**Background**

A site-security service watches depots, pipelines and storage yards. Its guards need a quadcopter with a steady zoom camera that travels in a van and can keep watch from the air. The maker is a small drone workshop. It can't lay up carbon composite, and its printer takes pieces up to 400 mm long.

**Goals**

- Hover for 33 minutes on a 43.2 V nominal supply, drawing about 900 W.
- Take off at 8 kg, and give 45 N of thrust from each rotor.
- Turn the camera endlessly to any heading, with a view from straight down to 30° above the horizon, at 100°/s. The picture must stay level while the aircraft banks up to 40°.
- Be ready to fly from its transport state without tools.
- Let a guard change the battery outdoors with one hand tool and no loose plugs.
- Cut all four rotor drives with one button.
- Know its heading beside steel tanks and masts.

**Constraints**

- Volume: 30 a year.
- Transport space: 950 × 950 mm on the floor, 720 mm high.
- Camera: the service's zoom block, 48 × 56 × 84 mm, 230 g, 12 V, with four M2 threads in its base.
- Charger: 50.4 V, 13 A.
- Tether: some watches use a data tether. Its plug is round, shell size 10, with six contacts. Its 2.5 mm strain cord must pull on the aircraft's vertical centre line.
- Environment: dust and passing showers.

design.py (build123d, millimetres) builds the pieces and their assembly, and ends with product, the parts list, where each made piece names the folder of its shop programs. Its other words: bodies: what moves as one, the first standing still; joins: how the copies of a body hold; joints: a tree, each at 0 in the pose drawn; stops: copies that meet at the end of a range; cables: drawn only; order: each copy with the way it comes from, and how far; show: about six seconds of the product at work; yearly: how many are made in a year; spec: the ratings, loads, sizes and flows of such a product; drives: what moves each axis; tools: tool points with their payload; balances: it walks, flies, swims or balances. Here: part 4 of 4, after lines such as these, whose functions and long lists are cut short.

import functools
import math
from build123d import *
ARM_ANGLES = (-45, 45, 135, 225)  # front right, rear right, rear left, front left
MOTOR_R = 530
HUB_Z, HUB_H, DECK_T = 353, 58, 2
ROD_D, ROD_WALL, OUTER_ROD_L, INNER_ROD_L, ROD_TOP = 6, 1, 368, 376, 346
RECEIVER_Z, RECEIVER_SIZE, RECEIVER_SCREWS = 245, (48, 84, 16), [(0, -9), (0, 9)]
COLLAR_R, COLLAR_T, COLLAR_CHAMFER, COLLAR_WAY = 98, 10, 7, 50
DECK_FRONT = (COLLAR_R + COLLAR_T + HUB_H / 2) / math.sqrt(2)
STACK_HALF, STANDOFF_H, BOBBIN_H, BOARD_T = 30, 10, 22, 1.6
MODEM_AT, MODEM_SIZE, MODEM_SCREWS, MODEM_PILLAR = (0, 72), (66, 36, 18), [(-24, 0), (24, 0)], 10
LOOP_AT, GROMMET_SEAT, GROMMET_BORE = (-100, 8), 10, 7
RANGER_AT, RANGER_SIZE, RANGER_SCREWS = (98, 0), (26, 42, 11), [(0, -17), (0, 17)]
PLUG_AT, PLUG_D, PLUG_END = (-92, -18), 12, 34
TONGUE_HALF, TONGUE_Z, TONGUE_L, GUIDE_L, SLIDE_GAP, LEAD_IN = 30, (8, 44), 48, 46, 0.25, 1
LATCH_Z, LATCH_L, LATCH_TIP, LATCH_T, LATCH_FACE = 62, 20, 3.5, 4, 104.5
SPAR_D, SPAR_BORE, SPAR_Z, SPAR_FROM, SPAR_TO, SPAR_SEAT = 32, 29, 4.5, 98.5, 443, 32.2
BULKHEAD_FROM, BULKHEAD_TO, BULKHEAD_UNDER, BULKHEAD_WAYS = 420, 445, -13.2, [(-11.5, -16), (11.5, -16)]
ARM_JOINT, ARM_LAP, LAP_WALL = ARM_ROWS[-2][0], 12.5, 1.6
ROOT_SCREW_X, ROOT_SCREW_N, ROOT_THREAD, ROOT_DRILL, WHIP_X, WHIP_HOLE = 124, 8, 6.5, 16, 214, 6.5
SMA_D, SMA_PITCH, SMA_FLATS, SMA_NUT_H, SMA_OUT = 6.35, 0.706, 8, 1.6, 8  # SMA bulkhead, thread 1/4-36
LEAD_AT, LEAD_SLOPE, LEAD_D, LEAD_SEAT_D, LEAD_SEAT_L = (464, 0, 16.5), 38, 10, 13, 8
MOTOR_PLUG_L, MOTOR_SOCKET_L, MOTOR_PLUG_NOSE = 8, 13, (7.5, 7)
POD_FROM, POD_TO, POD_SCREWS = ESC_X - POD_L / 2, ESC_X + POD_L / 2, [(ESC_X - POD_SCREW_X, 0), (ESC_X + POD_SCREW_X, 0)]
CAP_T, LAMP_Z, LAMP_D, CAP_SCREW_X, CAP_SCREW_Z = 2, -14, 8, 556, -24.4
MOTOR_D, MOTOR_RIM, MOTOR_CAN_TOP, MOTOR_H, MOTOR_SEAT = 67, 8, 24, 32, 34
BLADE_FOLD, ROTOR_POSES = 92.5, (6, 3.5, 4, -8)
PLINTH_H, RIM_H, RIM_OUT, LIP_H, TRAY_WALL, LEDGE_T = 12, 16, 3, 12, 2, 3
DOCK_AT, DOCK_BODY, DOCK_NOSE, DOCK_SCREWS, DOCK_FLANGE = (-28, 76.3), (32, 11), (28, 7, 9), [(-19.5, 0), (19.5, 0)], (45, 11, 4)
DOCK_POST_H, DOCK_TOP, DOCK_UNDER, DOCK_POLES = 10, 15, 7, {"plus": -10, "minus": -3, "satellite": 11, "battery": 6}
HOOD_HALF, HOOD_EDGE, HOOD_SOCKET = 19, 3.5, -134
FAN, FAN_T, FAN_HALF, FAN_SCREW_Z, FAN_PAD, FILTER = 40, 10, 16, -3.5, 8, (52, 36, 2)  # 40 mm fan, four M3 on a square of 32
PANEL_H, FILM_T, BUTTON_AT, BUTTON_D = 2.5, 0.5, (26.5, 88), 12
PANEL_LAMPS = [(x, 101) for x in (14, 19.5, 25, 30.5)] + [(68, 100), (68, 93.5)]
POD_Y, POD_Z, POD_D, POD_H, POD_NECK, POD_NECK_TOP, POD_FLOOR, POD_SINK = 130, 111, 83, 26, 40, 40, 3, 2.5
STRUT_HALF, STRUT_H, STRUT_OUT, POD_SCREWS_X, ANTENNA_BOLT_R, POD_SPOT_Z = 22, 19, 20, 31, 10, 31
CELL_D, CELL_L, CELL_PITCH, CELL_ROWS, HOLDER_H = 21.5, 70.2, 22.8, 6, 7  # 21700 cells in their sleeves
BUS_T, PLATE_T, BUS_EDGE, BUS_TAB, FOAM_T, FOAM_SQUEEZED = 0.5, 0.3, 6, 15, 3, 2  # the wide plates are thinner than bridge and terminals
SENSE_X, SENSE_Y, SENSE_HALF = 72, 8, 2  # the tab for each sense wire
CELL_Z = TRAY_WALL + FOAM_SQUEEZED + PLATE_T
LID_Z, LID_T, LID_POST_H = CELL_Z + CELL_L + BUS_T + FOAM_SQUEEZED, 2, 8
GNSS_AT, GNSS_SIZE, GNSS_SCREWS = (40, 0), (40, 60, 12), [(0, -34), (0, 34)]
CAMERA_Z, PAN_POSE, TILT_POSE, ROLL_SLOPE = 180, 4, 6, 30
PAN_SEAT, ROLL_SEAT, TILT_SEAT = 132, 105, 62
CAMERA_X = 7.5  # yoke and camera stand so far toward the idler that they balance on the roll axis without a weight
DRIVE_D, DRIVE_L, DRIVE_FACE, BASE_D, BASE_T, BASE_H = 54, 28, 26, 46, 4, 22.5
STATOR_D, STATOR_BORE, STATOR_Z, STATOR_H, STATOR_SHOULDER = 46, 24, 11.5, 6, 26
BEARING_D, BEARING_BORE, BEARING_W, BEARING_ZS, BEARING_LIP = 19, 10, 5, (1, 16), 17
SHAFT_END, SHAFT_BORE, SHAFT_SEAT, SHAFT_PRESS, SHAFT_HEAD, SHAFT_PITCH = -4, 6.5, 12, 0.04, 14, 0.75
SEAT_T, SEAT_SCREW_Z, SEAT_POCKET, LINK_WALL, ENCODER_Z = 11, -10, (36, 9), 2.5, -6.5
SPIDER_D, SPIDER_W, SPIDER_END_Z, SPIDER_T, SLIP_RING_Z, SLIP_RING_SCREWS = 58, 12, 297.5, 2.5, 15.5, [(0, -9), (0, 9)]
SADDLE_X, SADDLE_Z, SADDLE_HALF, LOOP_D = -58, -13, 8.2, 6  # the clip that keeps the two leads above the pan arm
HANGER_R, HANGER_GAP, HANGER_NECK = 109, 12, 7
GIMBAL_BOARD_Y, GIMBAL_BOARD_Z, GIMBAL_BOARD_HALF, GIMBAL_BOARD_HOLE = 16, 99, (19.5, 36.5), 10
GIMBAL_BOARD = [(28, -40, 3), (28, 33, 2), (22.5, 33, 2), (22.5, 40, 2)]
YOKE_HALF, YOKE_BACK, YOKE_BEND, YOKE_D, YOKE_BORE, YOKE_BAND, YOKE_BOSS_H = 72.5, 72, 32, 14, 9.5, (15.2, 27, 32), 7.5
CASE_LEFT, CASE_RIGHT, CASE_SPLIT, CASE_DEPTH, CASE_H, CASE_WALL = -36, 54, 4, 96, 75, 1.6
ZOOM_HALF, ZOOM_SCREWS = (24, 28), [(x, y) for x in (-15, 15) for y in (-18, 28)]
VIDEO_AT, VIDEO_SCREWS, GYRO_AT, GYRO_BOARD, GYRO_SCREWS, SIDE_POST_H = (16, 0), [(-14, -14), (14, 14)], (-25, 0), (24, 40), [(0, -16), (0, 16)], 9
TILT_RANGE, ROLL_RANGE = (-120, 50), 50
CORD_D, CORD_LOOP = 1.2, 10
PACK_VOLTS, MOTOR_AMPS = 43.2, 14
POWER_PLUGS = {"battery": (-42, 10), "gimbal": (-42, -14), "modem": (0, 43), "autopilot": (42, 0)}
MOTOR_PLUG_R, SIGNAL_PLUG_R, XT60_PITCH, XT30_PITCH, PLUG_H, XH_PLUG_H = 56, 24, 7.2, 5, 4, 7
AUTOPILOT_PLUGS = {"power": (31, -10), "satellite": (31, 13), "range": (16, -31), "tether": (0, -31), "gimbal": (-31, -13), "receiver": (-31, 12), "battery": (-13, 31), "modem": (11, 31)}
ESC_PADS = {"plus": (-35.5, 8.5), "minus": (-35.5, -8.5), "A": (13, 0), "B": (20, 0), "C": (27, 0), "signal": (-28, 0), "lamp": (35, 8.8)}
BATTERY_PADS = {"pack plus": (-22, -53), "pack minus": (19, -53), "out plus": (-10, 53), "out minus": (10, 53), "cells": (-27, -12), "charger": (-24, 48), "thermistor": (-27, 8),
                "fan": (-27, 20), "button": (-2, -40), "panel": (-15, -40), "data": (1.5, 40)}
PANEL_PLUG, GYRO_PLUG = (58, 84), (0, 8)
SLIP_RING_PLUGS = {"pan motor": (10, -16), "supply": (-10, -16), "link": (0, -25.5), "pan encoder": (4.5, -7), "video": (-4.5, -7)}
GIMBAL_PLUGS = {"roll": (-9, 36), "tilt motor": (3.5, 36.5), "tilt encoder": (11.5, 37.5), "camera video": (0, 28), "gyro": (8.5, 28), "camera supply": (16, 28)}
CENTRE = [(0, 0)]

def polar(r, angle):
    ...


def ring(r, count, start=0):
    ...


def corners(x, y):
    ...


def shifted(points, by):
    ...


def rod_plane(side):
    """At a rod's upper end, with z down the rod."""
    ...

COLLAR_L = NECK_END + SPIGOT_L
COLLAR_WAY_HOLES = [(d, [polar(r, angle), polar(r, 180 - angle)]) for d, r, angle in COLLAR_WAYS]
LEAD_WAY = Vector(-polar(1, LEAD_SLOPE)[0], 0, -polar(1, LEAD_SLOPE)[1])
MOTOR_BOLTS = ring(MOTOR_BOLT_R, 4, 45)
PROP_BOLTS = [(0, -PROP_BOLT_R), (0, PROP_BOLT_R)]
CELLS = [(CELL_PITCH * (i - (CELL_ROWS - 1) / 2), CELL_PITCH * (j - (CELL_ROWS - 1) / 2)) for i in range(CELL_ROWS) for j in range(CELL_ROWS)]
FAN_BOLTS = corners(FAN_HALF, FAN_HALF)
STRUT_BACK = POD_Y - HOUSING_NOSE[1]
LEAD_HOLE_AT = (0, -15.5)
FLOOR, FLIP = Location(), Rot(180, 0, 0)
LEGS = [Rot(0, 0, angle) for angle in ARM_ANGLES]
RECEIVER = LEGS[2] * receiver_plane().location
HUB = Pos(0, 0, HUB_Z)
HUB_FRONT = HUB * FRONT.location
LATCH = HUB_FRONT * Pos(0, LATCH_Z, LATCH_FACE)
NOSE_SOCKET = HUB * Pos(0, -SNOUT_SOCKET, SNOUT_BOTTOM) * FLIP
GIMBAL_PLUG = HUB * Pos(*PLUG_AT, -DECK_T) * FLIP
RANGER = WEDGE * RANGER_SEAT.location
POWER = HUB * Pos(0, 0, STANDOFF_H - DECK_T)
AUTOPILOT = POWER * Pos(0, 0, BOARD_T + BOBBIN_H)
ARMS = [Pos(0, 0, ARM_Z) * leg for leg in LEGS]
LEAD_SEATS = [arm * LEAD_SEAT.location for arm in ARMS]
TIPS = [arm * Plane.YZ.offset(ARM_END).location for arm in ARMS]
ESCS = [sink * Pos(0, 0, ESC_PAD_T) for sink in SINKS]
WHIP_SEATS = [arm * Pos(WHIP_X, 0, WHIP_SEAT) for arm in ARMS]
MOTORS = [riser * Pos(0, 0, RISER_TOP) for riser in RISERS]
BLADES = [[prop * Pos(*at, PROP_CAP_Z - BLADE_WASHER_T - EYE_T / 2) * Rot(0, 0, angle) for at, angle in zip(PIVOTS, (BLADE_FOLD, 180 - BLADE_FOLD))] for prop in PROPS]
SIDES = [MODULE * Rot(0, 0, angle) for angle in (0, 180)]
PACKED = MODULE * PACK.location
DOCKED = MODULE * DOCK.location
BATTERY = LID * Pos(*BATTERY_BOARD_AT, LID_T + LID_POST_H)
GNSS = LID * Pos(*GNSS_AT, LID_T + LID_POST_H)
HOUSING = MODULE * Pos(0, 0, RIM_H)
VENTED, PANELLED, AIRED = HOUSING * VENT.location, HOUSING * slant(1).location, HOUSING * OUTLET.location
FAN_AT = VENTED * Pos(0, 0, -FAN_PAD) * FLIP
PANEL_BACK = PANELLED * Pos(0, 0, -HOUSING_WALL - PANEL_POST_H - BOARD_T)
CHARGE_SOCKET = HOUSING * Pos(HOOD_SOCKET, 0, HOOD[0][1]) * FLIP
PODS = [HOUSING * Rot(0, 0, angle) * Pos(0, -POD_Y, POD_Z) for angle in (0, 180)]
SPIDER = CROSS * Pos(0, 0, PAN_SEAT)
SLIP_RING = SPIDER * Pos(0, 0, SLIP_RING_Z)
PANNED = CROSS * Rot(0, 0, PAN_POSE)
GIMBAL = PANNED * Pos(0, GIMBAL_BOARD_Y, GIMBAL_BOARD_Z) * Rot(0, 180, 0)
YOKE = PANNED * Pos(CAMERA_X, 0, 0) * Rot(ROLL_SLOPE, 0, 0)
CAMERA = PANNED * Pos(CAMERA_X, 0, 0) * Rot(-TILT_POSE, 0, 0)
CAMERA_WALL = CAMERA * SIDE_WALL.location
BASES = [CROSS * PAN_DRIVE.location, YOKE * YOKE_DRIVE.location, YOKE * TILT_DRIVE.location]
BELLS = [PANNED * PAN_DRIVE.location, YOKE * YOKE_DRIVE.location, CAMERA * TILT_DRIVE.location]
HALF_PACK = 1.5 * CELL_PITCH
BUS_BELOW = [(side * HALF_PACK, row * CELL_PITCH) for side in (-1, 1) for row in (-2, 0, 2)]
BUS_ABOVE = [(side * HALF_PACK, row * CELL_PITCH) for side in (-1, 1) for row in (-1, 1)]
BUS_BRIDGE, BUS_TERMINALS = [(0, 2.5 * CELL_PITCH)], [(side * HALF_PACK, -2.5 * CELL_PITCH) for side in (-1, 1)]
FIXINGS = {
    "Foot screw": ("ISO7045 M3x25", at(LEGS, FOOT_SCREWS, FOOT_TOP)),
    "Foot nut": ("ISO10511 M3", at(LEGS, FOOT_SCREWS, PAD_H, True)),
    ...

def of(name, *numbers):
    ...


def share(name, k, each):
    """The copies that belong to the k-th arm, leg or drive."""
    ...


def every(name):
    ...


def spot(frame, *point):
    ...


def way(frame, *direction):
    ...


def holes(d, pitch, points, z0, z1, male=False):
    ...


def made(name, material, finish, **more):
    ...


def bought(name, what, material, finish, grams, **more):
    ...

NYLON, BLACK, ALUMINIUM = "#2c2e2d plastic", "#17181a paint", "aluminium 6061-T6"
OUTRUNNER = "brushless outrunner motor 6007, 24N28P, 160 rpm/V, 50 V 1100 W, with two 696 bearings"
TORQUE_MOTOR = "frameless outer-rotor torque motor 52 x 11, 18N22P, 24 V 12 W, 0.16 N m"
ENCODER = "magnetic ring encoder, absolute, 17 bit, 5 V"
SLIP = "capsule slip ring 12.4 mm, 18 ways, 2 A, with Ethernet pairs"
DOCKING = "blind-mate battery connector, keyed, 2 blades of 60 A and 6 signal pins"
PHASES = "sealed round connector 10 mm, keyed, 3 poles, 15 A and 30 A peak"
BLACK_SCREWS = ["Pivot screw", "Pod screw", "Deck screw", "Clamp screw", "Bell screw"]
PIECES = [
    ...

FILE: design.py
    made("Drive nut", "brass C360", "brass", threads=holes(BEARING_BORE, SHAFT_PITCH, CENTRE, SHAFT_END, BEARING_ZS[0])),
    made("Blade washer", "PTFE", "black plastic"),
    made("Thermal pad", "silicone", "grey rubber"),  # ceramic-filled, 3 W/m K
    made("Housing gasket", "foam", "black foam"),  # closed-cell silicone sponge, squeezed by a good quarter
    made("Pack pad", "foam", "black foam"),
    made("Filter", "foam", "black foam"),
    made("Outlet filter", "foam", "black foam"),
    made("Clamp pad", "silicone", "black rubber"),  # 40 Shore A
    made("Panel film", "PET", "#8496a3 plastic"),
    bought("Foot pad", "rubber equipment foot 40 x 17 with steel washer", "rubber", "#242628 rubber", 21),
    bought("Arm spar", "roll-wrapped carbon tube 32 x 29, 120 GPa, cut to length", "carbon fibre", "#2a2624 plastic", 77),
    bought("Module plug", DOCKING + ", plug", "PA6", "black plastic", 11, threads=holes(2.5, 0.45, DOCK_SCREWS, -DECK_T, -DECK_T - DOCK_FLANGE[2])),
    bought("Module socket", DOCKING + ", socket", "PA6", "black plastic", 12),
    bought("Motor socket", PHASES + ", socket", "PA6", "black plastic", 3),
    bought("Motor plug", PHASES + ", plug", "PA6", "black plastic", 3),
    bought("Light pipe", "light pipe 3 mm, round", "PC", "clear", 0.1),
    bought("Slip ring sleeve", "silicone tube 5 x 7", "silicone", "grey rubber", 0.1),
    bought("Latch washer", "large washer 3.2 x 9 x 0.8", "stainless steel", "stainless steel", 0.4),
    bought("Disc damper", "rubber damping ball 20 x 16", "rubber", "black rubber", 5),
    bought("Gimbal damper", "rubber damping ball 13 x 12, 500 g", "rubber", "black rubber", 1.5),
    bought("Rubber mount", "anti-vibration standoff M3 x 22, male-female", "rubber", "black rubber", 2, threads=holes(3, 0.5, CENTRE, 0, -6, True) + holes(3, 0.5, CENTRE, BOBBIN_H, BOBBIN_H - 5.5)),
    bought("Blanking plug", "rubber blanking plug 6.5", "rubber", "black rubber", 0.3),
    bought("Arm grommet", "rubber cable grommet 6.5 x 5", "rubber", "black rubber", 0.2),
    bought("Deck grommet", "rubber cable grommet 10 x 7", "rubber", "black rubber", 0.3),
    bought("Drive grommet", "rubber cable grommet 4 x 2.6", "rubber", "black rubber", 0.1),
    bought("Receiver", "radio control receiver 868 MHz in case, 5 V 0.5 W", "ABS", "#1c1d1e plastic", 45, threads=holes(3, 0.5, RECEIVER_SCREWS, 0, 6)),
    bought("Modem", "video and telemetry radio modem 2.4 GHz, 12 V 7 W", "aluminium", BLACK, 55, threads=holes(3, 0.5, MODEM_SCREWS, 0, 6)),
    bought("Range finder", "laser range finder 40 m, 5 V 0.7 W", "ABS", "#1c1d1e plastic", 14, threads=holes(3, 0.5, RANGER_SCREWS, 0, 6)),
    bought("Satellite receiver", "dual-antenna GNSS receiver with heading, 5 V 1 W", "aluminium", "aluminium", 38),
    bought("Helix antenna", "GNSS helix antenna L1/L2, SMA", "ABS", "#232527 plastic", 24, threads=holes(2.5, 0.45, ring(ANTENNA_BOLT_R, 3, 90), 0, 5)),
    bought("Whip antenna", "dipole antenna 2.4 GHz with SMA knuckle", "TPE", "#1d1f22 plastic", 18, threads=holes(SMA_D, SMA_PITCH, CENTRE, 0, -7)),
    bought("Whip jack", "SMA bulkhead jack", "brass", "brass", 3, threads=holes(SMA_D, SMA_PITCH, CENTRE, 0, -SMA_OUT, True)),
    bought("Jack nut", "thin nut 1/4-36, 8 across flats", "brass", "nickel", 0.3, threads=holes(SMA_D, SMA_PITCH, CENTRE, 0, SMA_NUT_H)),
    bought("Lead grommet", "rubber sleeve grommet 13 x 10", "rubber", "black rubber", 0.6),
    bought("Gimbal socket", "push-pull panel socket M12, 12 poles, 5 A", "brass", "nickel", 14, threads=holes(PLUG_D, 1, CENTRE, 0, -8, True)),
    bought("Gimbal plug", "push-pull cable plug, 12 poles, 5 A", "PA6", "black plastic", 9),
    bought("Round socket", "circular flange socket, shell size 10, 4 sunk female contacts of 13 A, 60 V", "aluminium", BLACK, 12),
    bought("Data socket", "circular flange socket, shell size 10, key W, 6 signal pins", "aluminium", BLACK, 11),
    bought("Lamp", "LED position lamp 8 mm, 12 V 0.5 W", "PC", "#d8402f plastic", 3),
    bought("Fan", "axial fan 40 x 40 x 10 with M3 inserts, IP55, 12 V 1 W", "PBT-GF30", "black plastic", 15, threads=holes(3, 0.5, FAN_BOLTS, 0, FAN_T)),
    bought("Power button", "latching push-button switch 12 mm, changeover, IP65, 60 V 1 A", "aluminium", "#3350a8 paint", 7, threads=holes(BUTTON_D, 0.75, CENTRE, 0, -14, True)),
    bought("Cell", "lithium-ion cell 21700, 3.6 V 4500 mAh 45 A", "steel", "#6f8f9a plastic", 70),
    bought("Motor base", OUTRUNNER, "aluminium", "#cfcdc2 aluminium", 30, threads=holes(4, 0.7, MOTOR_BOLTS, 0, 6)),
    bought("Motor stator", OUTRUNNER, "copper", "copper", 92),
    bought("Motor bearing outer ring", OUTRUNNER, "steel", "steel", 2.7),
    bought("Motor bearing inner ring", OUTRUNNER, "steel", "steel", 1.2),
    bought("Motor magnet can", OUTRUNNER, "steel", BLACK, 44),
    bought("Motor bell", OUTRUNNER, "aluminium", "#cfcdc2 aluminium", 25, threads=holes(3, 0.5, PROP_BOLTS, MOTOR_SEAT, MOTOR_SEAT - 8)),
    bought("Pivot washer", "large washer 4.3 x 12 x 1, black", "steel", "blackened steel", 0.8),
    bought("Blade CCW", "folding propeller blade 25 x 8, carbon, anticlockwise", "carbon fibre", "#2a2624 plastic", 34),
    bought("Blade CW", "folding propeller blade 25 x 8, carbon, clockwise", "carbon fibre", "#2a2624 plastic", 34),
    bought("Drive stator", TORQUE_MOTOR, "copper", "copper", 36),
    bought("Drive rotor", TORQUE_MOTOR, "steel", "steel", 18),
    bought("Encoder head", ENCODER, "FR4", "green plastic", 3),
    bought("Encoder ring", ENCODER, "ferrite", "dark grey plastic", 1.5),
    bought("Slip ring case", SLIP, "PC", "black plastic", 5),
    bought("Slip ring rotor", SLIP, "PC", "black plastic", 2),
    bought("Camera window", "optical glass window 50 x 1.5, coated", "glass", "clear", 7),
    bought("Zoom block", "zoom camera block 30x 1080p, 12 V 4 W", "ABS", "#1b2428 plastic", 230, threads=holes(2, 0.4, ZOOM_SCREWS, -ZOOM_HALF[1], 4 - ZOOM_HALF[1])),
    bought("Video encoder", "H.265 video encoder module with Ethernet, 12 V 2 W", "FR4", "green plastic", 12),
    *[{f"{name} bearing {part} ring": {"bought": f"BEARING {size}"}} for name, size in (("Drive", 6800), ("Idler", 624)) for part in ("outer", "inner")],
    *[{name: {"bought": standard, **({"finish": "blackened steel" if name in BLACK_SCREWS else "stainless steel"} if "screw" in name else {})}} for name, (standard, _) in FIXINGS.items()],
]


def blade_name(k, n):
    return f"Blade {'CW' if k % 2 else 'CCW'}-{k // 2 * 2 + n + 1}"


def spacer_name(k):
    return f"{'Low' if k > 1 else 'High'} spacer-{k % 2 + 1}"


def drive_fixed(k):
    return [*[f"{name}-{k + 1}" for name in ("Drive base", "Drive grommet", "Drive stator", "Bearing spacer", "Encoder head")], *share("Drive bearing outer ring", k, 2), *share("Base screw", k, 4), *share("Encoder screw", k, 2)]


def drive_turning(k):
    return [*[f"{name}-{k + 1}" for name in ("Drive bell", "Drive rotor", "Drive shaft", "Inner spacer", "Drive nut", "Encoder ring")], *share("Drive bearing inner ring", k, 2), *share("Bell screw", k, 4)]


def rotor_copies(k):
    return [*[f"{name}-{k + 1}" for name in ("Motor magnet can", "Motor bell", "Propeller hub", "Propeller cap")], *share("Blade washer", k + 4, 2),
            *[copy for name in ("Motor bearing inner ring", "Pivot bush", "Blade O-ring", "Blade washer", "Pivot washer", "Pivot screw", "Propeller screw") for copy in share(name, k, 2)]]


ROTOR_NAMES = ["front right rotor", "rear right rotor", "rear left rotor", "front left rotor"]
BLADE_NAMES = [[f"{rotor[:-6]} blade {n + 1}" for n in range(2)] for rotor in ROTOR_NAMES]
BODIES = {
    "frame": [],
    **{name: rotor_copies(k) for k, name in enumerate(ROTOR_NAMES)},
    **{BLADE_NAMES[k][n]: [blade_name(k, n)] for k in range(4) for n in range(2)},
    "pan arm": ["Pan arm-1", "Pan cover-1", "Gimbal board-1", "Slip ring rotor-1", "Slip ring sleeve-1", *every("Cover screw"), *every("Gimbal board screw"), *drive_turning(0), *drive_fixed(1)],
    "yoke": ["Yoke-1", *of("Blanking plug", 2, 3), "Idler housing-1", "Stop pin-1", "Idler bearing outer ring-1", *every("Idler screw"), *drive_turning(1), *drive_fixed(2)],
    "camera": [*[f"{name}-1" for name in ("Camera case left", "Camera case right", "Camera window", "Zoom block", "Video encoder", "Gyro board", "Idler bush", "Idler bearing inner ring", "Axle insert", "Axle screw")],
               *every("Case screw"), *every("Zoom screw"), *every("Camera board screw"), *drive_turning(2)],
    "latch": ["Latch-1"],
    "nose bay": ["Nose bay-1", "Data socket-1", *share("Socket screw", 0, 4)],
}

BLADE_OPEN = (-BLADE_FOLD, BLADE_FOLD)
LATCH_SWING = round(90 + math.degrees(math.asin((HUB_H + DECK_T + PLINTH_H - LATCH_Z - LATCH_TIP) / LATCH_L)))
JOINTS = [
    *[{"name": name, "type": "hinge", "on": "frame", "moves": name, "at": spot(MOTORS[k], 0, 0, MOTOR_H / 2), "axis": [0, 0, -1 if k % 2 else 1]} for k, name in enumerate(ROTOR_NAMES)],
    *[{"name": BLADE_NAMES[k][n], "type": "hinge", "on": ROTOR_NAMES[k], "moves": BLADE_NAMES[k][n], "at": spot(BLADES[k][n], 0, 0, 0), "axis": [0, 0, 1], "range": sorted((0, 2 * BLADE_OPEN[n])),
       "holds_by": [f"Blade washer-{2 * k + n + 1}", blade_name(k, n)]} for k in range(4) for n in range(2)],
    {"name": "pan", "type": "hinge", "on": "frame", "moves": "pan arm", "at": spot(BASES[0], 0, 0, DRIVE_L / 2), "axis": [0, 0, 1]},
    {"name": "roll", "type": "hinge", "on": "pan arm", "moves": "yoke", "at": spot(BASES[1], 0, 0, DRIVE_L / 2), "axis": way(YOKE, 0, 1, 0), "range": [-ROLL_RANGE, ROLL_RANGE]},  # by hand, the yoke meets the pan arm a little further on
    {"name": "tilt", "type": "hinge", "on": "yoke", "moves": "camera", "at": spot(CAMERA, 0, 0, 0), "axis": way(YOKE, -1, 0, 0), "range": [end - TILT_POSE for end in TILT_RANGE]},
    {"name": "latch", "type": "hinge", "on": "frame", "moves": "latch", "at": spot(LATCH, 0, 0, 0), "axis": [0, -1, 0], "range": [-LATCH_SWING, LATCH_SWING], "holds_by": ["Latch O-ring-1", "Latch-1"]},
    {"name": "nose bay", "type": "slide", "on": "frame", "moves": "nose bay", "at": spot(HUB_FRONT, 0, sum(TONGUE_Z) / 2, DECK_FRONT), "axis": [0, -1, 0], "range": [0, TONGUE_L + 4], "after": {"latch": 90}, "comes_out": True},
]
STOPS = [
    *[{"joint": BLADE_NAMES[k][n], "at": end, "between": [blade_name(k, n), f"Propeller hub-{k + 1}"]} for k in range(4) for n in range(2) for end in (0, 2 * BLADE_OPEN[n])],
    *[{"joint": "latch", "at": side * LATCH_SWING, "between": ["Latch-1", "Tray-1"]} for side in (-1, 1)],
    {"joint": "nose bay", "at": 0, "between": ["Nose bay-1", "Hub body-1"]},
]
DRIVES = [
    # Each controller measures its bridge's current and limits it to 23 A, 1.4 N m, which the open blades take at 3400 rpm.
    *[{"joint": name, "by": [f"Motor stator-{k + 1}", f"Motor magnet can-{k + 1}"], "rated": 0.8, "peak": 1.4, "speed": 20400} for k, name in enumerate(ROTOR_NAMES)],
    *[{"joint": name, "by": [f"Drive stator-{k + 1}", f"Drive rotor-{k + 1}"], "rated": 0.16, "peak": 0.3, "speed": 120} for k, name in enumerate(("pan", "roll", "tilt"))],
]


def joined(how, one, others):
    return [[one, other, how] for other in others]


def cells_under(centre, columns, rows):
    return [f"Cell-{n + 1}" for n, (x, y) in enumerate(CELLS) if abs(x - centre[0]) < columns * CELL_PITCH / 2 and abs(y - centre[1]) < rows * CELL_PITCH / 2]


ALL_CELLS, DISC_DAMPERS, GIMBAL_DAMPERS = share("Cell", 0, len(CELLS)), share("Disc damper", 0, 8), share("Gimbal damper", 0, 4)
# Every machine screw and each drive nut, unless it has a lock nut, takes medium thread locker, which isn't listed as a join
JOINS = [
    *joined("snap", "X plate-1", DISC_DAMPERS), *joined("snap", "Disc-1", DISC_DAMPERS), *joined("snap", "Spider-1", GIMBAL_DAMPERS),
    *joined("press", "Lower deck-1", every("Standoff") + every("Leg nut")), *joined("snap", "Lower deck-1", of("Deck grommet", 1, 2, 3)), *joined("press", "Tray-1", every("Lid insert") + every("Rim insert")),
    *joined("glue", "Cell holder-1", ALL_CELLS), *joined("glue", "Cell holder-2", ALL_CELLS),
    *[join for n, centre in enumerate(BUS_BELOW + BUS_ABOVE) for join in joined("weld", f"Bus plate-{n + 1}", cells_under(centre, 3, 2))],
    *[join for n, centre in enumerate(BUS_TERMINALS) for join in joined("weld", f"Bus terminal-{n + 1}", cells_under(centre, 3, 1))],
    *joined("weld", "Bus bridge-1", cells_under(BUS_BRIDGE[0], 6, 1)),
    *joined("clamp", "Receiver clamp-1", ["Outer rod-3", "Inner rod-5"]), ["Deck floor-1", "Upper deck-1", "glue"],
    ["Camera window-1", "Camera case left-1", "glue"],  # to one half only, so that the case still opens
    ["Latch insert-1", "Latch bracket-1", "press"], ["Axle insert-1", "Camera case right-1", "press"], ["Panel film-1", "Housing-1", "glue"], ["Pack pad-1", "Tray-1", "glue"], ["Pack pad-2", "Pack lid-1", "glue"],
    ["Arm grommet-1", "Arm-3", "snap"], ["Blanking plug-1", "Arm-4", "snap"], *joined("snap", "Yoke-1", of("Blanking plug", 2, 3)),
    *joined("glue", "Housing-1", [*share("Light pipe", 0, len(PANEL_LAMPS)), "Button nut-1"]), *joined("press", "Panel board-1", every("Panel nut")),
    *[[f"Clamp pad-{n}", f"Module clamp-{n}", "glue"] for n in (1, 2)], *joined("press", "Slip ring sleeve-1", ["Slip ring rotor-1", "Drive shaft-1"]),
    ["Gimbal plug-1", "Gimbal socket-1", "press"], ["Idler bearing outer ring-1", "Idler housing-1", "press"], ["Stop pin-1", "Idler housing-1", "press"],
]
for k in range(4):
    n = k + 1
    for holder in (f"Foot-{n}", spacer_name(k), f"Leg socket-{n}"):
        JOINS += joined("glue", holder, [f"Outer rod-{n}", *share("Inner rod", k, 2)])
    JOINS += joined("press", f"Arm-{n}", share("Pod insert", k, 2)) + joined("glue", f"Arm tip-{n}", [f"Arm-{n}", f"Tip insert-{n}"])
    JOINS += joined("glue", f"Arm spar-{n}", [f"Arm-{n}", f"Root collar-{n}"]) + joined("press", f"Motor socket-{n}", [f"Lead grommet-{n}", f"Motor plug-{n}"])
    JOINS += [[f"Pad insert-{n}", f"Foot-{n}", "press"], [f"Lamp-{n}", f"Tip cap-{n}", "glue"], [f"Gimbal damper-{n}", f"Leg socket-{n}", "snap"], [f"Lead grommet-{n}", f"Arm-{n}", "snap"]]
for k in range(3):
    n = k + 1
    JOINS += joined("press", f"Drive base-{n}", share("Drive bearing outer ring", k, 2)) + [[f"Drive shaft-{n}", f"Drive bell-{n}", "press"]]
    JOINS += [[f"Drive stator-{n}", f"Drive base-{n}", "glue"], [f"Drive rotor-{n}", f"Drive bell-{n}", "glue"], [f"Encoder ring-{n}", f"Drive nut-{n}", "glue"], [f"Drive grommet-{n}", f"Drive base-{n}", "snap"]]

UP, DOWN = [0, 0, 1], [0, 0, -1]


def put(copies, comes_from=None, travel=30):
    step = {"put": [copies] if isinstance(copies, str) else copies}
    return {**step, "from": comes_from, "travel": travel} if comes_from else step


def along(copy, frame, *moves):
    return {"put": [copy], "path": [way(frame, *move) for move in moves]}


def driven(name, copies=None, side=1):
    """Steps for fixings, each along its own axis; those that point the same way go in together."""
    steps = {}
    for copy in copies or every(name):
        axis = way(FIXINGS[name][1][int(copy.rpartition("-")[2]) - 1], 0, 0, side)
        steps.setdefault(tuple(round(v, 3) for v in axis), put([], axis, 26))["put"].append(copy)
    return list(steps.values())


def group(name, steps, comes_from=None, travel=30):
    return [{"group": name, "steps": steps}, put(f"@{name}", comes_from, travel)]


def leg_steps(k):
    n, down_rod = k + 1, lambda side, sense=1: way(LEGS[k] * rod_plane(side).location, 0, 0, sense)
    return [*group(f"foot {n}", [put(f"Foot-{n}"), *driven("Pad insert", of("Pad insert", n))], way(LEGS[k], 1, 0, 0)),
            *driven("Foot screw", share("Foot screw", k, 2)), *driven("Foot nut", share("Foot nut", k, 2)),
            put(f"Outer rod-{n}", down_rod(0, -1)), put(spacer_name(k), down_rod(0, -1), 220),
            put(f"Leg socket-{n}", down_rod(0, -1), 60),
            *[put(copy, down_rod(side), INNER_ROD_L + 10) for copy, side in zip(share("Inner rod", k, 2), (-1, 1))],
            put(f"Foot pad-{n}", DOWN), *driven("Pad screw", of("Pad screw", n))]


def arm_steps(k):
    """The whole arm is built on the bench, where a driver reaches all round its root."""
    n, out, back, up_ramp = k + 1, way(ARMS[k], 1, 0, 0), way(ARMS[k], -1, 0, 0), way(ARMS[k], *-LEAD_WAY)
    motor = [*[f"Motor {name}-{n}" for name in ("base", "stator", "magnet can", "bell")], *share("Motor bearing outer ring", k, 2), *share("Motor bearing inner ring", k, 2)]
    belly = [along(f"Whip jack-{n}", ARMS[k], (0, 0, 20), (-120, 0, 0)), put(f"Jack nut-{n}", DOWN)] if k < 2 else [put("Arm grommet-1" if k == 2 else "Blanking plug-1", DOWN)]
    return group(f"arm {n}", [
        put(f"Arm-{n}"), *driven("Pod insert", share("Pod insert", k, 2)), *belly,
        put(f"Arm spar-{n}", back, SPAR_TO - SPAR_FROM), put(f"Root collar-{n}", back, 40), *driven("Arm screw", share("Arm screw", k, ROOT_SCREW_N)),
        put(f"Arm tip-{n}", out), put(f"Tip insert-{n}", out, 100),
        *group(f"motor socket {n}", [put(f"Motor socket-{n}"), put(f"Lead grommet-{n}", up_ramp)], up_ramp, 16),
        *group(f"controller {n}", [put(f"Heat sink-{n}"), put(f"Thermal pad-{n}", UP), put(f"Speed controller board-{n}", UP), *driven("Controller screw", share("Controller screw", k, 2))], DOWN),
        put(f"Pod-{n}", DOWN), *driven("Pod screw", share("Pod screw", k, 2)),
        *group(f"tip {n}", [put(f"Tip cap-{n}"), put(f"Lamp-{n}", out)], out), *driven("Tip cap screw", of("Tip cap screw", n)),
        *group(f"motor {n}", [put(f"Motor riser-{n}"), put(motor, UP), *driven("Motor screw", share("Motor screw", k, 4))], UP), *driven("Riser screw", share("Riser screw", k, 4)),
        put(f"Motor plug-{n}", up_ramp, 8)], UP)


def propeller_steps(k):
    n = k + 1
    steps = [put(f"Propeller hub-{n}"), put(share("Pivot bush", k, 2), UP), put(share("Blade O-ring", k, 2), UP), put(share("Blade washer", k, 2), UP), *[put(blade_name(k, b), UP) for b in ((1, 0) if k % 2 == 0 else (0, 1))],
             put(share("Blade washer", k + 4, 2), UP), put(f"Propeller cap-{n}", UP), put(share("Pivot washer", k, 2), UP), *driven("Pivot screw", share("Pivot screw", k, 2))]
    return [*group(f"propeller {n}", steps, UP), *driven("Propeller screw", share("Propeller screw", k, 2))]


def drive_group(k):
    n, out, back = k + 1, way(BASES[k]), way(BASES[k], 0, 0, -1)
    bearing = lambda j: [f"Drive bearing outer ring-{2 * k + j}", f"Drive bearing inner ring-{2 * k + j}"]
    return {"group": f"drive {n}", "steps": [
        put(f"Drive base-{n}"), put(f"Drive grommet-{n}", back), put(bearing(2), back), put([f"Bearing spacer-{n}", f"Inner spacer-{n}"], back), put(bearing(1), back), put(f"Drive stator-{n}", out),
        *group(f"bell {n}", [put(f"Drive bell-{n}"), put(f"Drive shaft-{n}", out, 40), put(f"Drive rotor-{n}", back)], out, 40),
        put(f"Drive nut-{n}", back), put(f"Encoder ring-{n}", back), put(f"Encoder head-{n}", back), *driven("Encoder screw", share("Encoder screw", k, 2))]}


def antenna_steps(k):
    n = k + 1
    return [put(f"Antenna bracket-{n}", UP, 50), *driven("Strut screw", share("Strut screw", k, 2)),
            *group(f"antenna {n}", [put(f"Antenna pod-{n}"), put(f"Helix antenna-{n}", UP), *driven("Antenna screw", share("Antenna screw", k, 3))], UP, 40),
            *driven("Antenna pod screw", share("Antenna pod screw", k, 2))]


TO_RIGHT, TO_LEFT, FORWARD = way(CAMERA, 1, 0, 0), way(CAMERA, -1, 0, 0), [0, -1, 0]
CAMERA_STEPS = [
    put("Camera case left-1"), drive_group(2), put("@drive 3", TO_LEFT), *driven("Bell screw", share("Bell screw", 2, 4)), put("Zoom block-1", TO_RIGHT, 60), *driven("Zoom screw", of("Zoom screw", 1, 2)),
    *group("camera half", [put("Camera case right-1"), *driven("Axle insert"), put(["Video encoder-1", "Gyro board-1"], TO_LEFT, 60), *driven("Camera board screw")], TO_RIGHT, 50),
    *driven("Case screw"), *driven("Zoom screw", of("Zoom screw", 3, 4)), put("Camera window-1", way(CAMERA, 0, -1, 0))]
GIMBAL_STEPS = [
    put("Pan arm-1"), drive_group(0), put("@drive 1", UP), *driven("Bell screw", share("Bell screw", 0, 4)),
    drive_group(1), put("@drive 2", way(BASES[1])), *driven("Base screw", share("Base screw", 1, 4)),
    along("Gimbal board-1", PANNED, (0, 0, -16), (0, -120, 0)), *driven("Gimbal board screw"),
    put("Yoke-1", way(BASES[1])), *driven("Bell screw", share("Bell screw", 1, 4)),
    {"group": "camera", "steps": CAMERA_STEPS}, {**along("@camera", YOKE, (10, 0, 0), (0, -140, 0)), "turn": {"at": spot(CAMERA, 0, 0, 0), "axis": TO_RIGHT, "angle": ROLL_SLOPE + TILT_POSE}},
    *driven("Base screw", share("Base screw", 2, 4)),
    *group("idler", [put("Idler housing-1"), put("Stop pin-1", TO_LEFT), put(["Idler bearing outer ring-1", "Idler bearing inner ring-1"], TO_RIGHT), put("Idler bush-1", TO_LEFT)], way(YOKE, 0, -1, 0), 80),
    *driven("Idler screw"), *driven("Axle screw"),
    put("Spider-1", UP), *driven("Base screw", share("Base screw", 0, 4)),
    *group("slip ring", [put(["Slip ring case-1", "Slip ring rotor-1"]), put("Slip ring sleeve-1", DOWN)], UP), *driven("Slip ring screw"),
    # The leads are plugged in from below, and then the yoke and the pan arm are closed.
    along("Blanking plug-2", YOKE, (0, -6, 0), (0, 0, 100)), put("Blanking plug-3", TO_LEFT), along("Pan cover-1", PANNED, (0, 0, -13), (0, -120, 0)), *driven("Cover screw")]
PACK_STEPS = [
    put("Cell holder-1"), put(ALL_CELLS, UP), put("Cell holder-2", UP), put(share("Bus plate", 0, 6), DOWN), put([*of("Bus plate", 7, 8, 9, 10), "Bus bridge-1", *of("Bus terminal", 1, 2)], UP)]
# Every screw of the housing is driven from outside; fan, nut and panel board come up through its open bottom to their seats.
HOUSING_STEPS = [
    put("Housing-1"), along("Fan-1", HOUSING, (16, 19, 0), (0, 0, -130)), *driven("Fan screw"),
    put("Filter-1", way(VENTED)), put("Vent-1", way(VENTED)), put("Outlet filter-1", way(AIRED)), put("Side vent-1", way(AIRED)), *driven("Vent screw"),
    put(share("Light pipe", 0, len(PANEL_LAMPS)), way(PANELLED)), along("Button nut-1", PANELLED, (0, 0, -30), (0, -120, 0)),
    {"group": "panel", "steps": [put("Panel board-1"), *driven("Panel nut")]}, along("@panel", PANELLED, (0, 0, -30), (0, -120, 0)), *driven("Panel screw"),
    put("Panel film-1", way(PANELLED)), put("Power button-1", way(PANELLED)),
    put("Round socket-1", DOWN), *driven("Socket screw", share("Socket screw", 1, 4)), *antenna_steps(0), *antenna_steps(1)]
MODULE_STEPS = [
    put("Tray-1"), *driven("Lid insert"), *driven("Rim insert"), put("Module socket-1", UP, 90), *driven("Module socket screw"), put("Housing gasket-1", UP), put("Pack pad-1", UP, 90), *group("pack", PACK_STEPS, UP, 90),
    *group("lid", [put("Pack lid-1"), put("Pack pad-2", DOWN)], UP), *driven("Lid screw"), put(["Battery board-1", "Satellite receiver-1"], UP), *driven("Lid board screw"),
    *group("housing", HOUSING_STEPS, UP, 110), *driven("Key screw"), *driven("Rim screw")]
DECK_STEPS = [
    put("Lower deck-1"), *driven("Standoff", side=-1), *driven("Leg nut"), put(of("Deck grommet", 1, 2, 3), DOWN), put("Modem-1", DOWN), *driven("Modem screw"),
    *group("range finder", [put("Range finder wedge-1"), put("Range finder-1", way(RANGER, 0, 0, -1)), *driven("Range finder screw")], DOWN), *driven("Wedge screw"),
    put("Gimbal socket-1", DOWN), *driven("Gimbal socket nut"), *[step for k in range(4) for step in arm_steps(k)], *driven("Deck screw", share("Deck screw", 0, 8))]
ORDER = [
    put("X plate-1"), *[step for k in range(4) for step in leg_steps(k)],
    *group("lower deck", DECK_STEPS, UP, 50), *[along(copy, LEGS[k], (0, 0, -55), (-25, 0, 0), (0, 400, 0)) for k in range(4) for copy in share("Leg screw", k, 2)],
    put("Hub body-1", UP, 70), put("Power board-1", UP, 70), put(share("Rubber mount", 0, 4), UP, 70), put("Autopilot board-1", UP, 50),
    *driven("Autopilot screw"), *group("upper deck", [put("Upper deck-1"), put("Deck floor-1", DOWN), put("Module plug-1", DOWN), *driven("Module plug screw")], UP), *driven("Deck screw", share("Deck screw", 1, 8)),
    put(of("Whip antenna", 1, 2), DOWN), *group("module", MODULE_STEPS, UP),
    *[step for k in range(2) for step in group(f"clamp {k + 1}", [put(f"Module clamp-{k + 1}"), put(f"Clamp pad-{k + 1}", DOWN)], way(SIDES[k], 1, 0, 0), 50)], *driven("Clamp screw"),
    put(GIMBAL_DAMPERS, DOWN, 12), {"group": "gimbal", "steps": GIMBAL_STEPS}, along("@gimbal", FLOOR, (0, 0, -90), (0, -400, 0)), put("Gimbal plug-1", DOWN, 20),
    put("Receiver-1", way(RECEIVER)), put("Receiver clamp-1", way(RECEIVER, 0, 0, -1), 8), put(every("Receiver screw"), way(RECEIVER, 0, 0, -1), 13),
    put(DISC_DAMPERS, UP), *group("disc", [put("Disc-1"), put("Ferrule-1", UP), *driven("Ferrule nut"), *driven("Cord screw"), *driven("Cord nut")], UP),
    *group("nose bay", [put("Nose bay-1"), put("Data socket-1", DOWN), *driven("Socket screw", share("Socket screw", 0, 4))], FORWARD, TONGUE_L + 10),
    *group("latch bracket", [put("Latch bracket-1"), *driven("Latch insert")], FORWARD), *driven("Bracket screw"), put("Latch bush-1", FORWARD), put("Latch-1", FORWARD),
    *driven("Latch O-ring"), put("Latch washer-1", FORWARD), *driven("Latch screw"),
    *[step for k in range(4) for step in propeller_steps(k)],
]

# Rails; the heavy leads are single wires, every other cable holds several cores with their return
#   43.2 V, 21 A hovering and 58 A peak: pack > battery board (80 A fuse, shunt, main switch) > module socket and plug > XT60 > power board.
#       The power button grounds the main switch's gates, which stops every drive, with or without the charger. Thirteen sense wires and a thermistor lead to the cell monitor.
#   43.2 V, 14 A peak each: power board (20 A fuse an arm) > XT30 > speed controller (shunt and current limit) > motor socket and plug (three phases, 23 A peak) > rotor motor.
#       Throttle comes from the autopilot; the controller's 12 V feeds the lamp.
#   24 V, 1.9 A peak: power board (own fuse) > slip ring > gimbal board > pan, roll and tilt stators (one bridge each, 12 W), their encoders (5 V) and the camera (12 V). Commands and video pass the gimbal plug.
#   12 V, 0.6 A: power board (own fuse) > modem > whips.    12 V, 0.1 A: battery board (own fuse and resistor) > fan.
#   5 V, 1 A: power board (own fuse) > autopilot > radio receiver, range finder and, through the module plug, satellite receiver (> helix antennas).
#   50.4 V, 13 A in, from a charger: socket under the hood (two contacts a pole) > 25 A fuse and charge switch on the battery board. The pack charges with the button off and the drives dead.
#   The tether's socket under the nose carries data only. To fly on a tether's power, a converter module takes the battery module's place and plug; it is a product of its own.


def via(frame, point, direction, body="frame"):
    return [body, spot(frame, *point), way(frame, *Vector(direction).normalized())]


def cable(d, colour, *stations):
    return {"d": d, "finish": f"{colour} rubber", "through": list(stations)}


def plugged(board, place, sense=1, high=PLUG_H, body="frame"):
    """On top of a plug or pad: sense 1 leaves it, -1 arrives."""
    return via(board, (*place, BOARD_T + high), (0, 0, sense), body)


X, Y, Z, NX, NY, NZ = (1, 0, 0), (0, 1, 0), (0, 0, 1), (-1, 0, 0), (0, -1, 0), (0, 0, -1)


def through_collar(k, hole, side, aside=0):
    """Out along an arm through one of the holes beside the spar."""
    y, z = COLLAR_WAY_HOLES[hole][1][side < 0]
    return [via(ARMS[k], (x, y + aside, z), X) for x in (COLLAR_R - 4, COLLAR_R + COLLAR_L + 2)]


def arm_cables(k):
    """The leads run under the spar, with bights that let the controller out of the arm's belly."""
    arm, esc, power_top = ARMS[k], ESCS[k], STANDOFF_H - DECK_T + BOARD_T + 10 - HUB_H / 2
    supply = lambda side, pole: [via(arm, (MOTOR_PLUG_R, side * XT30_PITCH / 2, power_top), Z), via(arm, (MOTOR_PLUG_R + 10, 4 + side * 2, power_top + 10), X), *through_collar(k, 0, 1, side * 1.6),
                                 via(arm, (WHIP_X, 12 + side * 1.6, -18), X), via(arm, (POD_FROM + 8, side * 9, -17), X), via(esc, (*ESC_PADS[pole], BOARD_T + 1.5), (1, 0, -0.4))]
    signal = [plugged(AUTOPILOT, polar(SIGNAL_PLUG_R, ARM_ANGLES[k])), via(arm, (SIGNAL_PLUG_R + 10, 2, 17), X), *through_collar(k, 1, 1), via(arm, (POD_FROM - 45, 16, -13), X),
              via(esc, (ESC_PADS["signal"][0] - 6, 0, BOARD_T + PLUG_H + 6), X), plugged(esc, ESC_PADS["signal"], -1)]
    lamp = [plugged(esc, ESC_PADS["lamp"]), via(arm, (BULKHEAD_TO - 10, 10.5, LAMP_Z), X), via(arm, (ARM_JOINT, 9, LAMP_Z), X), via(TIPS[k], (0, LAMP_Z, CAP_T - 24), Z), via(TIPS[k], (0, LAMP_Z, CAP_T - 12), Z)]
    return [
        cable(3, "red", *with_slack(supply(1, "plus"), 4, arm, (WHIP_X + 36, 0), 12, -18, -21, -1)), cable(3, "black", *with_slack(supply(-1, "minus"), 4, arm, (WHIP_X + 72, 0), 12, -15, -19, -1)),
        cable(2, "white", *with_slack(signal, 4, arm, (POD_FROM - 14, 0), 11, -13, -15, -1)),
        cable(LEAD_D, "black", via(MOTORS[k], (-MOTOR_D / 2, 0, 2.5), NX), via(LEAD_SEATS[k], (0, 0, -2 - MOTOR_PLUG_L), Z)),
        *[cable(2.4, "black", via(LEAD_SEATS[k], (y, 0, MOTOR_SOCKET_L - 2), Z), via(arm, (BULKHEAD_TO + 6, y, 0), NZ), via(arm, (BULKHEAD_TO + 6, y, -8.4), NZ), via(arm, (BULKHEAD_TO - 1.5, y, -15.9), NX),
                via(esc, (ESC_PADS[phase][0] + 13, y, 8.6), NX), via(esc, (*ESC_PADS[phase], BOARD_T + 1.2), (-1, 0, -0.9))) for phase, y in zip("ABC", (2.6, -2.6, 0))],
        cable(1.5, "black", *with_slack(lamp, 2, arm, (MOTOR_R - 16, 0), 9, LAMP_Z, LAMP_Z - 2, -1)),
    ]


def with_slack(stations, after, frame, centre, r, z0, z1, sense=1):
    """The stations, with a bight of spare length behind one of them, round a centre in the frame's plan."""
    def touch(station, side):
        away = (frame.inverse() * Pos(*station[1])).position - Vector(*centre)
        return math.degrees(math.atan2(away.Y, away.X) + side * sense * math.acos(r / math.hypot(away.X, away.Y)))

    start = touch(stations[after], 1)
    swept = (sense * (touch(stations[after + 1], -1) - start) - 120) % 360 + 120
    angles = [start + sense * swept * k / 5 for k in range(6)]
    bight = [via(frame, (*shifted([polar(r, angle)], centre)[0], z0 + (z1 - z0) * k / 5), (*polar(sense, angle + 90), 0)) for k, angle in enumerate(angles)]
    return stations[:after + 1] + bight + stations[after + 1:]


def into_socket(pole):
    """Down the pack's side to the module's socket."""
    return [via(DOCKED, (DOCK_POLES[pole], 0, z), NZ) for z in (LID_Z, DOCK_TOP)]


def from_plug(pole):
    return via(DOCKED, (DOCK_POLES[pole], 0, -DOCK_UNDER), NZ)


def battery_leads(colour, pole, side):
    x, y = POWER_PLUGS["battery"]
    below = [from_plug(pole), via(POWER, (x, y + side * XT60_PITCH / 2, BOARD_T + 11), (0.4, 0.6, -1))]
    return [cable(4.5, colour, plugged(BATTERY, BATTERY_PADS[f"out {pole}"], high=0), *into_socket(pole)), cable(4.5, colour, *with_slack(below, 0, HUB, (-76, -8), 18 - side * 2.4, 36, 32))]


def sense_wires():
    """One from each bus plate, from the minus terminal to the plus terminal."""
    top = CELL_Z + CELL_L + BUS_T
    plates = lambda side: [(side * SENSE_X, row * CELL_PITCH + side * SENSE_Y, CELL_Z + row % 2 * (CELL_L + PLATE_T)) for row in range(-2, 3)]
    terminal = lambda side: (side * (HALF_PACK + 3), 2.5 - SENSE_X, top)
    wires = []
    for n, (x, y, z) in enumerate([terminal(1), *plates(1), (-SENSE_X, BUS_BRIDGE[0][1], top), *plates(-1)[::-1], terminal(-1)]):
        pin, near = (BATTERY_PADS["cells"][0], BATTERY_PADS["cells"][1] + 1.25 * (n - 6)), x == -SENSE_X
        over = via(BATTERY, (pin[0] - 4, pin[1], 10), X) if near else via(BATTERY, (pin[0] + 8, pin[1], 18), NX)
        wires.append(cable(1, "white", via(PACKED, (x, y, z), Z), via(PACKED, (x, y, LID_Z + (5 if near else 22)), Z), over, plugged(BATTERY, pin, -1)))
    return wires


def antenna_cable(k):
    pod, side = PODS[k], 1 if k else -1
    route = [via(pod, (0, 0, POD_NECK_TOP - 8), NZ), via(pod, (0, 0, 2), NZ), via(pod, (0, 12, -STRUT_H / 2), Y), via(pod, (0, STRUT_BACK + 7, -STRUT_H / 2), Y),
             via(GNSS, (side * 8, side * 22, GNSS_SIZE[2] + 4), NZ), via(GNSS, (side * 8, side * 22, GNSS_SIZE[2]), NZ)]
    return cable(2, "black", *with_slack(route, 3, HOUSING, (-22, side * 50), 15, 105, 101, -side))


def to_modem(k, sense=-1):
    """The k-th of four cables through the grommet above the modem."""
    x, y = shifted(corners(1.5, 1.5), MODEM_AT)[k]
    return [via(HUB, (x, y, z), (0, 0, sense)) for z in (-DECK_T - MODEM_PILLAR, 4)][::sense]


def whip_cable(k, *route):
    return cable(2, "black", *to_modem(3 * (1 - k), 1), via(HUB, (20, MODEM_AT[1] - 3 * (1 - k), 17), X), *route, *through_collar(k, 0, -1), via(WHIP_SEATS[k], (-6, 0, 15), X), via(WHIP_SEATS[k], (0, 0, 9), NZ))


def to_slip_ring(side):
    """The slack that keeps the airframe's shaking from the gimbal ends in the spider's clip."""
    y, bend = side * (LOOP_D / 2 + 0.05), 3 * LOOP_D
    return [via(SPIDER, (SADDLE_X - 4, y, SADDLE_Z + 0.2), X), via(SPIDER, (SADDLE_X, y, SADDLE_Z + 0.2), X), via(SPIDER, (SADDLE_X + bend, y, SADDLE_Z + bend + 0.5), Z),
            via(SLIP_RING, (SADDLE_X + 2 * bend + 1, y, 9), X), via(SLIP_RING, (-5.4, y, 9), X)]


def safety_cord(leg):
    """A knotted loop of aramid through a damper and round both its eyes: past 5 mm of stretch it takes the load, and it can't slide off."""
    r, low, high = CORD_LOOP / 2, SPIDER_END_Z, SPIDER_END_Z + HANGER_GAP + 2 * SPIDER_T
    loop = [(2 * r, high - 5, NZ), (2 * r, low, NZ), (r, low - r, NY), (0, low, Z), (0, high, Z), (r, high + r, Y), (2 * r, high, NZ), (2 * r, high - 4, NZ)]
    return {**cable(CORD_D, "black", *[via(leg, (HANGER_R, y, z), heading) for y, z, heading in loop]), "finish": "black fabric"}


def slip_ring_lead(x, y):
    """Down the pan shaft and through the gimbal board, to a plug that is small enough to have come the same way."""
    aside = Vector(x, y + GIMBAL_BOARD_Y).normalized() * 1.8
    down = [via(GIMBAL, (aside.X, aside.Y - GIMBAL_BOARD_Y, z), Z, "pan arm") for z in (GIMBAL_BOARD_Z + 3 - PAN_SEAT, BOARD_T + PLUG_H)]
    return cable(1.2, "black", *down, plugged(GIMBAL, (x, y), -1, body="pan arm"))


def gimbal_cable(d, aside, start, *onward):
    """From the gimbal board through the roll drive's hollow shaft and round the yoke's left tube."""
    roll, bend = BASES[1], YOKE_BACK - YOKE_BEND
    return cable(d, "black", via(GIMBAL, start, Y, "pan arm"), via(roll, (-aside, -28, -12.5), Y, "pan arm"), via(roll, (-aside, -7.5, -12.5), Y, "pan arm"),
                 via(roll, (-aside, 0, -5), Z, "pan arm"), via(roll, (0, -aside, DRIVE_L), Z, "yoke"), via(YOKE, (-7.5 - CAMERA_X, YOKE_BACK - 2, aside), NX, "yoke"), via(YOKE, (YOKE_BEND - YOKE_HALF, YOKE_BACK, aside), NX, "yoke"),
                 via(YOKE, (-YOKE_HALF - 1.5, bend, aside), NY, "yoke"), *onward)


ROLL_PLUG, TILT_PLUG, TILT_ENCODER_PLUG = ((GIMBAL_PLUGS[name][0], GIMBAL_BOARD[-1][1], BOARD_T + 2) for name in ("roll", "tilt motor", "tilt encoder"))
WINDING_Z = STATOR_Z - 2.5
CABLES = [
    *[lead for k in range(4) for lead in arm_cables(k)],
    # Battery module: spare length lets the housing, and the upper deck, be lifted far enough to pull their plugs
    cable(4.5, "red", via(PACKED, (-HALF_PACK, -74, LID_Z - FOAM_SQUEEZED), Z), via(PACKED, (-HALF_PACK - 2, -73, LID_Z + 18), (0, 0.3, 1)), via(BATTERY, (*BATTERY_PADS["pack plus"], BOARD_T + 2), (-0.2, 0.5, -1))),
    cable(4.5, "black", via(PACKED, (HALF_PACK, -74, LID_Z - FOAM_SQUEEZED), Z), via(PACKED, (14, -63, LID_Z + 32), (-1, 0.45, 0)), plugged(BATTERY, BATTERY_PADS["pack minus"], -1, 0)),
    *battery_leads("red", "plus", -1), *battery_leads("black", "minus", 1), *sense_wires(),
    cable(1, "white", via(PACKED, (-2.5 * CELL_PITCH - CELL_D / 2, CELL_PITCH / 2, LID_Z - 16), NX), via(PACKED, (-73, CELL_PITCH / 2, LID_Z + 6), Z), plugged(BATTERY, BATTERY_PADS["thermistor"], -1)),
    cable(5, "black", *with_slack([via(CHARGE_SOCKET, (0, 0, -10), NZ), via(HOUSING, (HOOD_SOCKET + 24, 2, 108), X), plugged(BATTERY, BATTERY_PADS["charger"], -1, 10)], 1, HOUSING, (-20, 6), 21, 110, 104, -1)),
    cable(1.5, "black", *with_slack([via(FAN_AT, (0, 0, FAN_T - 1), Z), plugged(BATTERY, BATTERY_PADS["fan"], -1)], 0, HOUSING, (-14, 2), 13, 93, 90)),
    cable(2, "black", *with_slack([via(PANELLED, (*BUTTON_AT, PANEL_H + FILM_T - 18), NZ), plugged(BATTERY, BATTERY_PADS["button"], -1)], 0, HOUSING, (16, -6), 13, 90, 90)),
    cable(3, "black", *with_slack([via(PANEL_BACK, (*PANEL_PLUG, -PLUG_H), NZ), plugged(BATTERY, BATTERY_PADS["panel"], -1)], 0, HOUSING, (26, 12), 19, 96, 96)),
    cable(2, "white", plugged(BATTERY, BATTERY_PADS["data"]), via(PACKED, (-28, 56, LID_Z + 32), (0.4, 1, 0)), *into_socket("battery")),
    cable(2, "white", *with_slack([from_plug("battery"), plugged(AUTOPILOT, AUTOPILOT_PLUGS["battery"], -1)], 0, HUB, (-36, 50), 11, 44, 46, -1)),
    cable(3, "white", via(GNSS, (-12, GNSS_SIZE[1] / 2, 6), Y), via(PACKED, (20, 56, LID_Z + 18), (-1, 0.8, 0)), via(PACKED, (-6, 72, LID_Z + 14), (-1, 0.4, -0.3)), *into_socket("satellite")),
    cable(3, "white", *with_slack([from_plug("satellite"), plugged(AUTOPILOT, AUTOPILOT_PLUGS["satellite"], -1)], 0, HUB, (0, 12), 12, 45, 48, -1)),
    antenna_cable(0), antenna_cable(1),
    # Hub
    cable(2, "red", plugged(POWER, POWER_PLUGS["autopilot"]), via(HUB, (45, -5, 40), Z), plugged(AUTOPILOT, AUTOPILOT_PLUGS["power"], -1)),
    cable(2, "red", plugged(POWER, POWER_PLUGS["modem"]), via(HUB, (-1, 56, 25), Y), *to_modem(2)),
    cable(2, "white", plugged(AUTOPILOT, AUTOPILOT_PLUGS["modem"]), via(HUB, (9, 46, 48), Y), *to_modem(1)),
    cable(2, "white", plugged(AUTOPILOT, AUTOPILOT_PLUGS["range"]), via(HUB, (30, -28, 47), (1, 0.2, 0)), via(HUB, (*RANGER_AT, 8), NZ), via(RANGER, (0, 0, 0), NZ)),
    cable(2.5, "white", plugged(AUTOPILOT, AUTOPILOT_PLUGS["gimbal"]), via(HUB, (-46, -14, 48), NX), via(GIMBAL_PLUG, (0, 0, -8), Z)),
    # The bight in the nose bay's tongue lets the bay come right out.
    cable(2, "white", *with_slack([plugged(AUTOPILOT, AUTOPILOT_PLUGS["tether"]), via(HUB, (0, -44, 37), NZ), via(HUB, (2, -52, 29), NY), via(HUB, (0, -104, 11), NY, "nose bay"),
                                   via(NOSE_SOCKET, (0, 0, -10), Z, "nose bay")], 2, HUB, (0, -74), 16, 28, 18)),
    whip_cable(0, via(HUB, (58, 30, 12), NY), via(HUB, (58, -45, 14), NY)), whip_cable(1),
    # Radio receiver on the rear left leg; its two wire aerials hang free
    cable(5, "grey", via(AUTOPILOT, (*AUTOPILOT_PLUGS["receiver"], BOARD_T + PLUG_H), (-0.6, 0.6, 0.5)), via(ARMS[2], (50, 10, 13), (1, -0.3, -0.1)), *through_collar(2, 0, -1),
          via(WHIP_SEATS[2], (-21.2, -15, 16.5), X), via(WHIP_SEATS[2], (-10.6, -10.6, 16.5), (1, 1, 0)), via(WHIP_SEATS[2], (0, 0, 1.5), NZ), via(WHIP_SEATS[2], (0, 0, -3), NZ),
          via(LEGS[2], (228, 6, 305), NZ), via(LEGS[2], (196, -4, 267), (-1, -0.3, 0)), via(RECEIVER, (8 + RECEIVER_SIZE[0] / 2, 30, 8), NX)),
    cable(0.8, "black", via(RECEIVER, (20, -RECEIVER_SIZE[1] / 2, 8), NY), via(LEGS[2], (222, -14, 150), NZ), via(LEGS[2], (221, -16, 84), (0.2, 0, -1))),
    cable(0.8, "black", via(RECEIVER, (0, -RECEIVER_SIZE[1] / 2, 8), NY), via(LEGS[2], (213, -22, 130), NZ), via(LEGS[2], (222, -22, 76), NZ), via(LEGS[2], (203, -28, 42), (-0.7, 0, -1))),
    # Gimbal
    cable(6, "black", plugged(POWER, POWER_PLUGS["gimbal"], high=XH_PLUG_H), via(HUB, (-70, -3, 40), (-1, 0.4, 0)), via(HUB, (*LOOP_AT, 6), NZ), via(HUB, (*LOOP_AT, -4), NZ), via(FLOOR, (-111, LOOP_AT[1], 319), NZ), *to_slip_ring(1)),
    cable(6, "black", via(GIMBAL_PLUG, (0, 0, PLUG_END), Z), via(SPIDER, (-77, -8.2, SADDLE_Z), (1, 0.65, 0)), *to_slip_ring(-1)),
    *[safety_cord(leg) for leg in LEGS],
    cable(1.6, "black", via(SLIP_RING, (0, 6.2, 11), Y), via(SPIDER, (0, -LEAD_HOLE_AT[1], SLIP_RING_Z + 2), NZ), via(BASES[0], (*LEAD_HOLE_AT, WINDING_Z), Z)),
    cable(1.2, "white", via(SLIP_RING, (3, 5.4, 8), Y), via(SPIDER, (1.6, -LEAD_HOLE_AT[1], SLIP_RING_Z), NZ), via(BASES[0], (1.6, LEAD_HOLE_AT[1], ENCODER_Z), Z)),
    *[slip_ring_lead(*place) for place in SLIP_RING_PLUGS.values()],
    cable(1.6, "black", via(GIMBAL, ROLL_PLUG, Y, "pan arm"), via(BASES[1], (-4, -28, -12.5), Y, "pan arm"), via(BASES[1], (*LEAD_HOLE_AT, -6), Z, "pan arm"), via(BASES[1], (*LEAD_HOLE_AT, WINDING_Z), Z, "pan arm")),
    cable(1.2, "white", via(GIMBAL, (ROLL_PLUG[0] - 3, *ROLL_PLUG[1:]), Y, "pan arm"), via(BASES[1], (-8, -26, -12.5), Y, "pan arm"), via(BASES[1], (-8, -8, ENCODER_Z), Z, "pan arm")),
    gimbal_cable(1.6, 2, TILT_PLUG, via(BASES[2], (*LEAD_HOLE_AT, -5), Z, "yoke"), via(BASES[2], (*LEAD_HOLE_AT, WINDING_Z), Z, "yoke")),
    gimbal_cable(1.2, -1.9, TILT_ENCODER_PLUG, via(BASES[2], (-2, -15, -12), Y, "yoke"), via(BASES[2], (-2, -9, ENCODER_Z), Z, "yoke")),
    gimbal_cable(2.2, 0, (*GIMBAL_PLUGS["camera video"], BOARD_T + PLUG_H + 1.2), via(BASES[2], (0, -7.5, -12.5), Y, "yoke"), via(BASES[2], (0, 0, -5), Z, "yoke"), via(BELLS[2], (0, 0, DRIVE_L + 0.5), Z, "camera"), via(CAMERA, (-26, 0, 7.5), Z, "camera"),
                 via(CAMERA, (-26, 0, 24), Z, "camera"), via(CAMERA, (-18.5, 0, 31.5), X, "camera"), via(CAMERA, (22, 10, 31.5), X, "camera"), via(CAMERA_WALL, (VIDEO_AT[0], -14, 4), (0, 1, -0.6), "camera")),
    cable(1, "white", via(CAMERA_WALL, (*VIDEO_AT, 7), Z, "camera"), via(CAMERA, (ZOOM_HALF[0], VIDEO_AT[0], 0), NX, "camera")),
    cable(1.2, "white", plugged(CAMERA_WALL * Pos(*GYRO_AT), GYRO_PLUG, body="camera"), via(CAMERA_WALL, (-8, 8, 13), X, "camera"), via(CAMERA_WALL, (VIDEO_AT[0] - 14, 8, BOARD_T), NZ, "camera")),
]

SHOW = [
    {"move": {**{BLADE_NAMES[k][n]: BLADE_OPEN[n] for k in range(4) for n in range(2)}, **{name: 180 for name in ROTOR_NAMES}}, "seconds": 1.2},
    {"move": {**{name: 1260 for name in ROTOR_NAMES}, "pan": -80, "tilt": -50}, "seconds": 1.2, "steady": True},
    {"move": {**{name: 2340 for name in ROTOR_NAMES}, "pan": 100, "tilt": -96}, "seconds": 1.2, "steady": True},
    {"move": {**{name: 3420 for name in ROTOR_NAMES}, "pan": 20, "tilt": -20, "roll": 30}, "seconds": 1.2, "steady": True},
    {"move": {**{name: 4500 for name in ROTOR_NAMES}, "pan": 0, "tilt": 20, "roll": -30}, "seconds": 1.2, "steady": True},
    {"move": {**{name: 5040 for name in ROTOR_NAMES}, "tilt": 0, "roll": 0}, "seconds": 0.6, "steady": True},
]
THRUST = 45  # newtons from one rotor at 3400 rpm and 1.4 N m, twice its share of the 9.2 kg as built; hovering takes 2400 rpm and 0.7 N m

product = {
    "name": "Surveillance quadcopter with camera gimbal",
    "yearly": 30,
    "pieces": {name: piece for entry in PIECES for name, piece in entry.items()},
    "bodies": BODIES,
    "joins": JOINS,
    "joints": JOINTS,
    "stops": STOPS,
    "drives": DRIVES,
    "tools": [{"on": "Camera case left-1", "at": spot(CAMERA, 0, -CASE_DEPTH / 2, 0), "payload_kg": 0}],  # the camera itself is the payload
    "balances": True,
    "cables": CABLES,
    "order": ORDER,
    "show": SHOW,
    "spec": {"grams": 8000, "volts": PACK_VOLTS, "watts": 900, "run_hours": 0.55,
             "loads": [{"on": f"Motor riser-{k + 1}", "newtons": THRUST, "way": UP, "at": spot(MOTORS[k], 0, 0, 0)} for k in range(4)]},
}
